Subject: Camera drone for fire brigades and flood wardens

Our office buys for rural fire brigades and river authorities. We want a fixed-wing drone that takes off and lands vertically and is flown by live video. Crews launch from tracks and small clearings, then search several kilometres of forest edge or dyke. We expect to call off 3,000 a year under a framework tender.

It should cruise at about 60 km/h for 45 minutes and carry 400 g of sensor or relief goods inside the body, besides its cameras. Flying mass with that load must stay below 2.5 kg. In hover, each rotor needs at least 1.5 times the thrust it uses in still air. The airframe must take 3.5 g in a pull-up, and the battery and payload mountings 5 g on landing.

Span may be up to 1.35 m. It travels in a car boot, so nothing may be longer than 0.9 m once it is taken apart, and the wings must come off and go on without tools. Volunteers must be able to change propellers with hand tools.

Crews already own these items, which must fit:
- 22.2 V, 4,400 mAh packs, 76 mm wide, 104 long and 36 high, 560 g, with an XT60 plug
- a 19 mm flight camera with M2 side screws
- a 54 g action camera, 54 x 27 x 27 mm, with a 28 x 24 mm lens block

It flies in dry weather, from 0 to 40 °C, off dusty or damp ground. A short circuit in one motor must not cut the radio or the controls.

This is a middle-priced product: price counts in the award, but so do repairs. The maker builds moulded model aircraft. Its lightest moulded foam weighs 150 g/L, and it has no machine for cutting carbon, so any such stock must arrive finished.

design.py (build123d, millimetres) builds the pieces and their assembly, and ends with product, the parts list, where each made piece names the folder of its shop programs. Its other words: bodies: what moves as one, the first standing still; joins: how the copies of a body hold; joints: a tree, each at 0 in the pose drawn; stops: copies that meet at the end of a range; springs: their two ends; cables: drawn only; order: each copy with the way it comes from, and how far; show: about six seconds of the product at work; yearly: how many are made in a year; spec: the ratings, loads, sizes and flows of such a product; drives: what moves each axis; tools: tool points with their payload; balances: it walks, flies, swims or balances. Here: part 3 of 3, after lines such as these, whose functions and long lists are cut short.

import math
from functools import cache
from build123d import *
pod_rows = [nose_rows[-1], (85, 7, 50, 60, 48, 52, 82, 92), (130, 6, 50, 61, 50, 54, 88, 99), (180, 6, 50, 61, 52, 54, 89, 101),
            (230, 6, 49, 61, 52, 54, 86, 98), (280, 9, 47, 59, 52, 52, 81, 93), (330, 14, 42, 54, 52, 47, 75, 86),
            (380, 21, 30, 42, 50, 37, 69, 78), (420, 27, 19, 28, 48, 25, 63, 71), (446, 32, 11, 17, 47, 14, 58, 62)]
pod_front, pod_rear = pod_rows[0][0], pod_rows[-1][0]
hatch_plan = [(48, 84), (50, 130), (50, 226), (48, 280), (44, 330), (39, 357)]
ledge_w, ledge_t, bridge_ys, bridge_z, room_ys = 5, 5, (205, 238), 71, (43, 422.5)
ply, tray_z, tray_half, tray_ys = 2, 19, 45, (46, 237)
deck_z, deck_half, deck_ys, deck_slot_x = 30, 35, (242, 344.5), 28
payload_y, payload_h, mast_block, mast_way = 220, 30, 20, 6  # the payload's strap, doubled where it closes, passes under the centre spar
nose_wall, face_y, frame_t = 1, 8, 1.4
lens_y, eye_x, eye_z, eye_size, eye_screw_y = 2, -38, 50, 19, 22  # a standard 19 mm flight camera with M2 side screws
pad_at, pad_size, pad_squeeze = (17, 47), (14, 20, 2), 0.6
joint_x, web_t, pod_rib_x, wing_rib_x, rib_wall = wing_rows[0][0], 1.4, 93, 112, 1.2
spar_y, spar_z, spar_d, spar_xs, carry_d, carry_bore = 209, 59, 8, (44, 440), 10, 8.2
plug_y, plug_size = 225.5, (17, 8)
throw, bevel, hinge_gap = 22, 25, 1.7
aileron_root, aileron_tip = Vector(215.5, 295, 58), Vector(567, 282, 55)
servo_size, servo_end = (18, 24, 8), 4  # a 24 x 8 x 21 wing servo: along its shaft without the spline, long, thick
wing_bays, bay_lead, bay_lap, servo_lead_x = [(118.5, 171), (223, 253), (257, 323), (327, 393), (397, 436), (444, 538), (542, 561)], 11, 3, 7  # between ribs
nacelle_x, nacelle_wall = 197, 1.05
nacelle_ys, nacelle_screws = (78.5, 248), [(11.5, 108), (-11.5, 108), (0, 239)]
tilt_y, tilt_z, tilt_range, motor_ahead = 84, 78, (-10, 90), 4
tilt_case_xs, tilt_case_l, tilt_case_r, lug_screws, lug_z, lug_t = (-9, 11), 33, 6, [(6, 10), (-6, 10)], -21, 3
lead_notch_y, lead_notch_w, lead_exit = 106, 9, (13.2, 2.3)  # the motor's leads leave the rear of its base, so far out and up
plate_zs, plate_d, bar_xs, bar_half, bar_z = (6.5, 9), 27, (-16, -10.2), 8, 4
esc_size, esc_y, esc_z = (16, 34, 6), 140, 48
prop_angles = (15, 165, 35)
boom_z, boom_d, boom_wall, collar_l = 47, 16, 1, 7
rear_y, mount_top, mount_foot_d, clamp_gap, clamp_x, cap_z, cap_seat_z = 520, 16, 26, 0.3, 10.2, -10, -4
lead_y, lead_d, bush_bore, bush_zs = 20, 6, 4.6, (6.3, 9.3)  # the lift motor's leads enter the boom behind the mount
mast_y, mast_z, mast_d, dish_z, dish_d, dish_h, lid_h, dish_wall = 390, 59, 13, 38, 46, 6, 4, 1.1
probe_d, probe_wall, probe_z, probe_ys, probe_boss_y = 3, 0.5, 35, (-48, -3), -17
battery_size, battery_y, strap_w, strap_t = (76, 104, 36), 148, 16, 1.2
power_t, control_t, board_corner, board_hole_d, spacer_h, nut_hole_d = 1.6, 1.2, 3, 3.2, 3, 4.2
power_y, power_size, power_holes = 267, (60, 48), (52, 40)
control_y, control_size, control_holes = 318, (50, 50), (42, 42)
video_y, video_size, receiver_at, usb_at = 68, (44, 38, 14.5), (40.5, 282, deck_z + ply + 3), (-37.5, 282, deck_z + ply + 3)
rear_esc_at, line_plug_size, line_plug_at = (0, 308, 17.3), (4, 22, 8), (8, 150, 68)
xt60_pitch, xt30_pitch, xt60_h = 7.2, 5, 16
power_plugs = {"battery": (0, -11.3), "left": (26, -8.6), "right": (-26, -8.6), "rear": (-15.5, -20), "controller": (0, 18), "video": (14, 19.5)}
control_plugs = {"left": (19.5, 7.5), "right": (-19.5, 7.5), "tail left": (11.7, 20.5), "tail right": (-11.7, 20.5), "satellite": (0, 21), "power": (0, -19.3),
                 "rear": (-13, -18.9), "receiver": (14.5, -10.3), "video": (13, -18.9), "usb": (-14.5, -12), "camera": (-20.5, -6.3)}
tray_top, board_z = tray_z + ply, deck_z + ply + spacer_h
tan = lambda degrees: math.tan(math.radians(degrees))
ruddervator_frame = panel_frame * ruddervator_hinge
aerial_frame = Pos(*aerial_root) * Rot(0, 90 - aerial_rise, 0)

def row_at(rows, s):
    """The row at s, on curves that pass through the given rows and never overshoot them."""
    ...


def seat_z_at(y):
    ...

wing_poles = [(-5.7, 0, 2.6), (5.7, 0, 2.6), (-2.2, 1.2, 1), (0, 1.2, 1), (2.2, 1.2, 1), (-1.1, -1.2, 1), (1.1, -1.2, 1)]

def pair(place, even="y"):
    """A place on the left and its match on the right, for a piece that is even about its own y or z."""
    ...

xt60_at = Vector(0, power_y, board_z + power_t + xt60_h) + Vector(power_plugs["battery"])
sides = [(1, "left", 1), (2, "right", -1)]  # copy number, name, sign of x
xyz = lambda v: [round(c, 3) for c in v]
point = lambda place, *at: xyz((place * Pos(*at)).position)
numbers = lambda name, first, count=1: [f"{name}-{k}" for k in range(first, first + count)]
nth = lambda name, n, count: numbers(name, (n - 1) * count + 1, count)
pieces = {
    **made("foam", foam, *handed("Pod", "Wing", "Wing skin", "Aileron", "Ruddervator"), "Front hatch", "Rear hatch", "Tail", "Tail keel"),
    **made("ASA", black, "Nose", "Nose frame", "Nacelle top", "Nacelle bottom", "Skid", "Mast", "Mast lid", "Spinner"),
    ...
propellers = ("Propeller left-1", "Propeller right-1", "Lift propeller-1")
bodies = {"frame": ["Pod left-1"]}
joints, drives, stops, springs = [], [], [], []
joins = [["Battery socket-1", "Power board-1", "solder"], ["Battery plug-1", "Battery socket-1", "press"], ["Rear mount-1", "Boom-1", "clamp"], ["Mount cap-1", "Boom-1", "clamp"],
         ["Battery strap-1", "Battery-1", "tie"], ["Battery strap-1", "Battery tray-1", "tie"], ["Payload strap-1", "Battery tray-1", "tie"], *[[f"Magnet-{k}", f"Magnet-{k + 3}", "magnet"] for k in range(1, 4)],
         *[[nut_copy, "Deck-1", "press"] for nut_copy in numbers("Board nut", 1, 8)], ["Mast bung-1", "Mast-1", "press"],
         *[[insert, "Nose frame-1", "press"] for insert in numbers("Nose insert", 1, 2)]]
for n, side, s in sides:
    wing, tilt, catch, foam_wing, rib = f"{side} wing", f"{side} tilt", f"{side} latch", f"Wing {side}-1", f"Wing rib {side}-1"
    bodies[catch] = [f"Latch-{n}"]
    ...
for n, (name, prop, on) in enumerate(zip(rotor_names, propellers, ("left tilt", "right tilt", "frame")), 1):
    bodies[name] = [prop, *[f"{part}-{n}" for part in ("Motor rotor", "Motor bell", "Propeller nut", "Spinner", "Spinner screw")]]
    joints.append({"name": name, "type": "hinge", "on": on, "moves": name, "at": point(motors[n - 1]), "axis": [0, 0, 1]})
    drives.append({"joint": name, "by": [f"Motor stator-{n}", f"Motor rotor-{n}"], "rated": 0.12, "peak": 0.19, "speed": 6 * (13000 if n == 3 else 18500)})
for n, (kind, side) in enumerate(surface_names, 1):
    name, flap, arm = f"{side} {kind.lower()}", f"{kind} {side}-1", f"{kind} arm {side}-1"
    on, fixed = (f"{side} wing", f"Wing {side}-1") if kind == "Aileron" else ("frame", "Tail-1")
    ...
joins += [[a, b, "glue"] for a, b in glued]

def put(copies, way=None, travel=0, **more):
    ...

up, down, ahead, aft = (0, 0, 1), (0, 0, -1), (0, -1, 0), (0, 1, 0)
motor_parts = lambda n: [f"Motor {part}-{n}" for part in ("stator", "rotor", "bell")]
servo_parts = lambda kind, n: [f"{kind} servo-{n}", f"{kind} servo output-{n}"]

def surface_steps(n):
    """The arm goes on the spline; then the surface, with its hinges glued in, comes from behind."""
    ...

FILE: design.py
def wing_steps(n, side, s):
    """The nacelle's top goes on and off in the finished wing. The pod's rib is latched to the wing before it is glued to the pod, which aligns the joint."""
    inboard, outboard = (-s, 0, 0), (s, 0, 0)
    head = [put(f"Cradle-{n}"), put([f"Bearing outer ring-{n}", f"Bearing inner ring-{n}"], (1, 0, 0), 10), put(motor_parts(n), up, 10), put(nth("Motor screw", n, 4), down, 20)]
    nacelle = [put(f"Nacelle bottom-{n}"), put(servo_parts("Tilt", n), up, 30), put(nth("Servo screw", n, 2), up, 35), put(nth("Foot screw", n, 2), down, 15),
               put(f"Speed controller-{n}", up, 20), put(f"Servo plug-{n}", up, 20),
               {"group": f"{side} head", "steps": head}, put(f"@{side} head", path=[[1.2, 0, 0], [0, 0, 30]]), put(f"Pivot screw-{n}", (1, 0, 0), 15),
               put(f"Tilt horn-{n}", (-1, 0, 0), 10), put(nth("Horn screw", n, 3), (-1, 0, 0), 10)]
    return [{"group": f"{side} wing", "steps": [
        put(f"Wing {side}-1"), put(servo_parts("Surface", n), down, 30), *surface_steps(n),
        {"group": f"{side} nacelle", "steps": nacelle}, put(f"@{side} nacelle", ahead, 100),
        put(f"Wing spar-{n}", inboard, 345), put(f"Wing rod-{n}", down, 20), put(f"Wing skin {side}-1", down, 20),
        put(f"Nacelle top-{n}", turn={"at": [s * nacelle_x, nacelle_ys[0], spar_z], "axis": [1, 0, 0], "angle": 8}, path=[[0, 25, 5], [0, 0, 40]]), put(nth("Nacelle screw", n, 3), down, 30),
        {"group": f"{side} root", "steps": [put(f"Wing rib {side}-1"), put(f"Wing plug-{n}", inboard, 20)]}, put(f"@{side} root", inboard, 100),
        {"group": f"{side} rib", "steps": [put(f"Pod rib {side}-1"), put(f"Wing socket-{n}", outboard, 20)]}, put(f"@{side} rib", inboard, 70),
        put(f"Latch spring-{n}", up, 20), put(f"Latch-{n}", up, 20), put(f"Latch pin-{n}", ahead, 90)]},
        put(f"@{side} wing", outboard, 70)]


order = [
    put("Pod right-1"), put("USB board-1", (1, 0, 0), 50),
    {"group": "tray", "steps": [put("Battery tray-1"), put("Video unit-1", up, 10)]}, put("@tray", (1, 0, 0), 60),
    {"group": "deck", "steps": [put("Deck-1"), put(numbers("Board nut", 1, 8), down, 10)]}, put("@deck", (1, 0, 0), 50),
    put(["Boom former-1", "Boom socket-1", "Speed controller-3", *numbers("Magnet", 1, 3)], (1, 0, 0), 50), put("Pod left-1", (1, 0, 0), 60), put(numbers("Skid", 1, 2), down, 15),
    put("Receiver-1", path=[[0, 0, 4], [-20, 0, 0], [0, 0, 60]]),
    put(numbers("Board spacer", 1, 4) + numbers("Damper", 1, 4), up, 60), {"group": "power", "steps": [put("Power board-1"), put("Battery socket-1", up, 10)]},
    put("@power", up, 60), put("Flight controller-1", up, 60), put(numbers("Board screw", 1, 8), up, 70),
    *[put(f"Aerial-{n}", Plane(p).z_dir, 25) for n, p in enumerate(pair(aerial_frame), 1)],
    {"group": "cameras", "steps": [put("Nose frame-1"), put([*numbers("Nose insert", 1, 2), "Camera pad-1"], ahead, 30), put("Flight camera-1", ahead, 30),
                                   put("Camera screw-1", (1, 0, 0), 10), put("Camera screw-2", (-1, 0, 0), 10)]},
    put("@cameras", ahead, 15), put("Action camera-1", ahead, 35), put("Nose-1", ahead, 45), put(numbers("Nose screw", 1, 2), ahead, 15),
    {"group": "satellite", "steps": [put("Mast-1"), put("Mast bung-1", up, 40), put("Airspeed probe-1", ahead, 25), put("Satellite receiver-1", up, 10), put("Mast lid-1", up, 10)]}, put("@satellite", up, 45),
    put("Boom-1", aft, 80), put("Lead bush-1", up, 10), {"group": "lift", "steps": [put("Rear mount-1"), put(motor_parts(3), up, 10), put(numbers("Rear motor screw", 1, 4), down, 25)]},
    put("@lift", up, 15), put("Mount cap-1", down, 15), put(numbers("Clamp screw", 1, 2), down, 20),
    {"group": "tail", "steps": [put("Tail-1"), *[put(f"Tail stay-{n}", down, 20) for n in (1, 2)], *[put(servo_parts("Surface", n), down, 35) for n in (3, 4)],
                                put("Tail socket-1", down, 30), put("Tail keel-1", down, 30), *surface_steps(3), *surface_steps(4)]}, put("@tail", aft, 50),
    *wing_steps(*sides[1]), put("Centre spar-1", (1, 0, 0), 215), *wing_steps(*sides[0]),
    put(list(propellers), up, 25), put(numbers("Propeller nut", 1, 3), up, 15), put(numbers("Spinner", 1, 3), up, 25), put(numbers("Spinner screw", 1, 3), up, 15),
    put("Payload strap-1", in_place="threaded"),
    {"group": "battery", "steps": [put("Battery-1"), put("Battery handle-1", up, 35)]}, put("@battery", up, 90), put("Battery strap-1", in_place="threaded"), put("Battery plug-1", up, 45),
    {"group": "front hatch", "steps": [put("Front hatch-1"), put(numbers("Magnet", 4, 2), down, 10)]}, put("@front hatch", up, 30),
    {"group": "rear hatch", "steps": [put("Rear hatch-1"), put("Hatch tab-1", up, 15), put("Magnet-6", down, 10)]},
    put("@rear hatch", turn={"at": [0, hatch_plan[-1][1], row_at(pod_rows, hatch_plan[-1][1])[7]], "axis": [-1, 0, 0], "angle": 12}, path=[[0, -20, 8], [0, 0, 30]]),
]


def cable(d, colour, body, *points):
    """A lead that runs straight from point to point and rounds each corner at three diameters; a point may name another body first."""
    spots = [(p[0], Vector(p[1])) if isinstance(p[0], str) else (body, Vector(p)) for p in map(tuple, points)]
    ways = [(b - a).normalized() for (_, a), (_, b) in zip(spots, spots[1:])]
    run = [(*spots[0], ways[0])]
    for (on, at), before, after in zip(spots[1:], ways, ways[1:]):
        back = 3 * d * tan(before.get_angle(after) / 2)
        run += [(on, at - before * back, before), (on, at + after * back, after)]
    run.append((*spots[-1], ways[-1]))
    run = [a for a, b in zip(run, run[1:]) if (b[1] - a[1]).length > 0.5 or a[2] != b[2]] + run[-1:]
    return {"d": d, "finish": f"{colour} rubber", "through": [[on, xyz(at), xyz(way)] for on, at, way in run]}


def cores(d, colours, body, *points, across=(0.75, 0.5, 1)):
    """A flat lead of several cores, side by side."""
    return [cable(d, colour, body, *[Vector(p) + Vector(across) * d * (k - (len(colours) - 1) / 2) for p in points]) for k, colour in enumerate(colours)]


def rising(board_y, at, high, z, dx=0, dy=0):
    """The first two points of a lead that leaves a socket of that height upward, as far as z."""
    return [(at[0] + dx, board_y + at[1] + dy, level) for level in (board_z + control_t + high, z)]


def through_deck(s, y, high, low):
    return [(s * deck_slot_x, y, z) for z in (high, low)]


# Rails and what they feed
#   22.2 V (25.2 full), battery, 57 A peak: the XT60 (60 A) is the only hard disconnect, and a shunt in the return reads the current. Every branch has a fuse of its own,
#     so a shorted motor leaves controller, radio and servos alive. Like every flight pack the battery has no cut-off: the controller watches volts and amps and flies home.
#     Two polymer capacitors at the inlet damp the surge as the pack is plugged in.
#   Motors: each has a 30 A fuse, an XT30, a pair of 1.5 mm2 (in front through the wing connector) and a 30 A speed controller that limits it to 18 A,
#     which is 0.19 N m, 330 W and 15 N at full throttle. In hover with 400 g aboard each draws 6 A from the pack. The rear controller lies across the belly's outlet, in the open air.
#   Video unit: 22.2 V, 0.4 A, fused at 1.1 A.
#   Two 5 V servo rails of 5 A, left and right, each from its own converter: through the flight controller's plugs to that side's tilt (2.6 A stalled), aileron and
#     ruddervator (0.75 A each), whose own potentiometers close their loops. The right one also charges the action camera (0.5 A, fused).
#   5 V logic rail, third converter, 2 A: flight controller (3.3 V on board), radio receiver, satellite, compass and airspeed unit. Converter and USB each feed it
#     through a diode, so USB powers nothing else.
#   Signals: nine pulse outputs (three throttles, two tilts, two ailerons, two ruddervators) and the action camera's trigger; serial ports to receiver, satellite unit and
#     video unit; I2C to compass and airspeed; battery volts and amps to two analogue inputs. The motors are sensorless and stop on disarming; there are no brakes.
#   Every lead ends in a keyed plug at the boards, and the signal plugs lock. The leads to the nose run under the tray, so that only its own lead lies over the battery.
poles, servo_lead, bus = ((-1, "red"), (1, "black")), ("brown", "red", "orange"), ("red", "black", "grey")
low_plug, tall_plug, flat, upright = 4, 9.5, (1, 0, 0), (0, 0, 1)
video_top, under_tray, over_bridge, rear_esc_z = tray_top + video_size[2], tray_z - 3, seat_z_at(bridge_ys[0]) + 3.5, rear_esc_at[2] + esc_size[2] / 2
esc_end, battery_exit, bush_y, probe_end = esc_size[1] / 2, battery_y + battery_size[1] / 2 - 5, rear_y + lead_y, Vector(0, mast_y + probe_ys[1], mast_z + probe_z)
module_z, rear_exit_z = mast_z + dish_z + dish_wall, boom_z + mount_top + lead_exit[1]
video_leads = [(1.3, "red", rising(power_y, power_plugs["video"], tall_plug, 55, 1.25), 300.5, 55), (1.3, "black", rising(power_y, power_plugs["video"], tall_plug, 55, -1.25), 302.8, 55),
               (1.8, "grey", rising(control_y, control_plugs["video"], low_plug, 50), 305.5, 50)]
cables = [
    # The battery's lead lies over the bridge, in the hatches' notch, and comes away with the pack
    *[cable(3.4, colour, "frame", (21.5 + 2.5 * k, battery_exit, tray_top + battery_size[2]), (21.5 + 2.5 * k, battery_exit, over_bridge), (21.5 + 2.5 * k, 241.5 + 1.5 * k, over_bridge),
            (k * xt60_pitch / 2, xt60_at.Y, over_bridge), (k * xt60_pitch / 2, xt60_at.Y, xt60_at.Z + 8)) for k, colour in poles],
    *[cable(2.4, colour, "frame", *rising(power_y, power_plugs["rear"], tall_plug, 63, k * xt30_pitch / 2), *through_deck(-1, rear_esc_at[1] + 2.5 - 1.7 * k, 65.5 - 2.5 * k, rear_esc_z),
            (-esc_end, rear_esc_at[1] + 2.5 - 1.7 * k, rear_esc_z)) for k, colour in poles],
    cable(1.6, "white", "frame", *rising(control_y, control_plugs["rear"], low_plug, 53), *through_deck(-1, rear_esc_at[1] - 3, 53, rear_esc_z), (-esc_end, rear_esc_at[1] - 3, rear_esc_z)),
    *[cable(2, "black", "frame", (esc_end, rear_esc_at[1] + 3 - 2 * dx, rear_esc_z), (30 + 2 * dx, rear_esc_at[1] + 3 - 2 * dx, rear_esc_z), (12 + 2.5 * dx, 348, 26), (dx, 366, boom_z + 1 - out),
            (dx, bush_y + out, boom_z + 1 - out), (dx, bush_y + out, rear_exit_z + out), (dx, rear_y + lead_exit[0], rear_exit_z + out)) for dx, out in ((-1.05, -0.6), (0, 1.2), (1.05, -0.6))],
    *cores(1.8, bus, "frame", *rising(power_y, power_plugs["controller"], tall_plug, 62), *rising(control_y, control_plugs["power"], tall_plug, 62)[::-1], across=flat),
    *cores(1.1, bus, "frame", *rising(control_y, control_plugs["satellite"], low_plug, mast_z - 1.7), (0, mast_y, mast_z - 1.7), (0, mast_y, 75), (3.2, mast_y, 88), (3.2, mast_y, module_z), across=flat),
    cable(2, "white", "frame", probe_end, probe_end + Vector(0, 4.2, 0), (0, mast_y + 3.5, module_z)),  # the probe's hose
    *cores(1, bus, "frame", *rising(control_y, control_plugs["receiver"], low_plug, 46), (receiver_at[0], 311, 43), (receiver_at[0], 302, receiver_at[2] + 2.5), (receiver_at[0], receiver_at[1] + 14, receiver_at[2] + 2.5)),
    *cores(1, bus, "frame", *rising(control_y, control_plugs["usb"], low_plug, 48), (-25, 297, 45), (usb_at[0], 297, usb_at[2] + 1.5), (usb_at[0], usb_at[1] + 9, usb_at[2] + 1.5), across=(0.75, 0.75, 0.5)),
    *[cable(d, colour, "frame", *start, *through_deck(1, y, z, 25 - 2 * k), (16 - 2.6 * k, 240, under_tray), (16 - 2.6 * k, 110, under_tray),
            *[(x, video_y + 6 - 5 * k, level) for x, level in ((31, under_tray), (31, 29), (video_size[0] / 2, 29))]) for k, (d, colour, start, y, z) in enumerate(video_leads)],
    *cores(1, bus, "frame", (eye_x + 4, eye_screw_y + 9, eye_z), (eye_x + 4, 47, eye_z), (-16, 54, 47), (-16, 54, video_top)),
    *cores(1, bus, "frame", *rising(control_y, control_plugs["camera"], low_plug, 49), *through_deck(-1, 301.5, 49, 23), (-14, 240, under_tray), (-14, 110, under_tray),
           (-31, video_y + 6, under_tray), (-31, video_y + 6, 41), (-4, 52, 41), (-4, pod_front - frame_t - pad_size[2] + pad_squeeze, 41)),
]

for n, side, s in sides:
    wing, x, esc_z_mid, hub_lead = f"{side} wing", s * nacelle_x, esc_z + esc_size[2] / 2, point(ruddervator_frame, -14, servo_end - servo_size[1], 0)
    aerial, socket_x, plug_x, pole_y = pair(aerial_frame)[n - 1], s * (joint_x - 10), s * (nacelle_x - line_plug_at[0]), wing_poles[1][0]
    to_nacelle = lambda start, dy, dz: [(s * (joint_x + 10), plug_y + start, spar_z), (s * 126, plug_y + start, spar_z), (s * 160, plug_y + dy, spar_z + dz)]
    to_esc = lambda dx, dy, dz: [(x + s * dx, y, z) for y, z in ((plug_y + dy, spar_z + dz), (spar_y + 5, 67), (spar_y - 9, 67), (172, esc_z_mid), (esc_y + esc_end, esc_z_mid))]
    exit_y, exit_z = tilt_y - motor_ahead + lead_exit[0], tilt_z + plate_zs[1] + lead_exit[1]
    cables += [
        *[cable(2.4, colour, "frame", *rising(power_y, power_plugs[side], tall_plug, 63.8 - 1.8 * k, 0, -k * xt30_pitch / 2), (power_plugs[side][0], plug_y + k * pole_y, 63.8 - 1.8 * k),
                (s * 60, plug_y + k * pole_y, spar_z), (socket_x, plug_y + k * pole_y, spar_z)) for k, colour in poles],
        *cores(1.5, bus, "frame", *rising(control_y, control_plugs[side], tall_plug, 59), (s * 22, 270, 56.5), (s * 22, plug_y, 56.5), (s * 62, plug_y, spar_z), (socket_x, plug_y, spar_z)),
        *cores(1, servo_lead, "frame", *rising(control_y, control_plugs[f"tail {side}"], tall_plug, 55), (s * 6, 362, 44), (s * 3.4, 374, 44), (s * 3.4, 662, 44), (s * 3.4, 680, 47), (s * 13, 692.5, 53), (s * hub_lead[0], *hub_lead[1:])),
        cable(1.2, "black", "frame", point(aerial, 0, 0, -14), point(aerial, 0, 0, -19), (s * 42.5, 88, 58), (s * 19, 80, 45), (s * 19, 80, video_top)),
        *[cable(2.2, colour, wing, *to_nacelle(k * pole_y, 3 * k, -0.6), *to_esc(3.9 * k, 3 * k, -0.6)) for k, colour in poles],
        cable(1.2, "white", wing, *to_nacelle(0, 0, -1.8), *to_esc(0, 0, -1.8)),
        *cores(1, servo_lead, wing, *to_nacelle(-2.2, -1.1, 1.6), (plug_x, plug_y - 1.1, spar_z + 1.6), (plug_x, spar_y + 7, line_plug_at[2]), (plug_x, line_plug_at[1] + line_plug_size[1] / 2, line_plug_at[2])),
        *cores(1, servo_lead, wing, (plug_x, line_plug_at[1] - line_plug_size[1] / 2, line_plug_at[2]), (plug_x, 130, line_plug_at[2]), (x - s * 6, 118, 66), (x - s * 6, tilt_y + tilt_case_r, 66), across=upright),
        *cores(1, servo_lead, wing, *to_nacelle(2.2, 1.1, 1.6), (x - s * 12, plug_y + 1.1, spar_z + 1.6), (x - s * 4, 231, 63), (x + s * servo_lead_x, 235, 61), (x + s * servo_lead_x, 244, spar_z),
               (x + s * servo_lead_x, 254, spar_z), (x + s * servo_lead_x, aileron_root.Y + servo_end - servo_size[1] + 0.5, aileron_root.Z)),
        # Three silicone phases, 120 long where 72 reach the motor in wing flight: the rest lies in an S that unrolls as the motor tilts
        *[cable(2, "black", wing, *[(x + dx, y, z) for y, z in ((esc_y - esc_end, esc_z_mid), (112, esc_z_mid), (112, 64.5), (145, 64.5), (145, 79), (exit_y + 6.6, exit_z - 12))],
                *[(f"{side} tilt", (x + dx, y, exit_z)) for y in (exit_y + 6.6, exit_y)]) for dx in (-2.1, 0, 2.1)],
    ]

spin = lambda turns, lift: {"left rotor": -360 * turns, "right rotor": 360 * turns, "rear rotor": 360 * lift - prop_angles[2] + 90}
steer = lambda roll, pitch: {"left aileron": roll, "right aileron": roll, "left ruddervator": pitch, "right ruddervator": -pitch}
tilted = lambda left, right: {"left tilt": left, "right tilt": right}

product = {
    "name": "Tilt-rotor VTOL camera aircraft",
    "yearly": 3000,
    "pieces": pieces,
    "bodies": bodies,
    "joins": joins,
    "joints": joints,
    "stops": stops,
    "springs": springs,
    "drives": drives,
    # Payload is strapped to the tray behind the battery, at the balance point; what is bulkier lies on the battery, under its strap
    "tools": [{"on": "Battery tray-1", "at": [0, payload_y, tray_top], "payload_kg": 0.4}],
    "balances": True,  # it flies; on the ground it stands on its skids and fin
    "cables": cables,
    "order": order,
    "show": [{"move": spin(3, 3), "seconds": 1, "steady": True},
             {"move": {**spin(5, 5), **tilted(10, -10)}, "seconds": 0.6, "steady": True},
             {"move": {**spin(9, 8), **tilted(90, 90)}, "seconds": 1.4, "steady": True},
             {"move": {**spin(11, 8), **steer(throw, throw)}, "seconds": 0.7, "steady": True},
             {"move": {**spin(14, 8), **steer(-throw, -throw)}, "seconds": 1, "steady": True},
             {"move": {**spin(18, 11), **steer(0, 0), **tilted(0, 0)}, "seconds": 1.4, "steady": True}],
    "spec": {"size": [1200, 788, 168], "grams": 1746 + pieces["Action camera"]["grams"], "volts": 22.2,
             # Each rotor's thrust at the current limit; battery and payload at 5 g; each wing's lift at 3.5 g. Both wings lift at once against the pod's weight,
             # through the spars (230 MPa in the carbon) and not through the rotors or tilt servos
             "loads": [*[{"on": f"Motor stator-{n}", "newtons": 15, "way": up} for n in (1, 2, 3)], {"on": "Battery-1", "newtons": 47, "way": down},
                       *[{"on": f"Wing {side}-1", "newtons": 35, "way": up} for _, side, _ in sides]]},
}
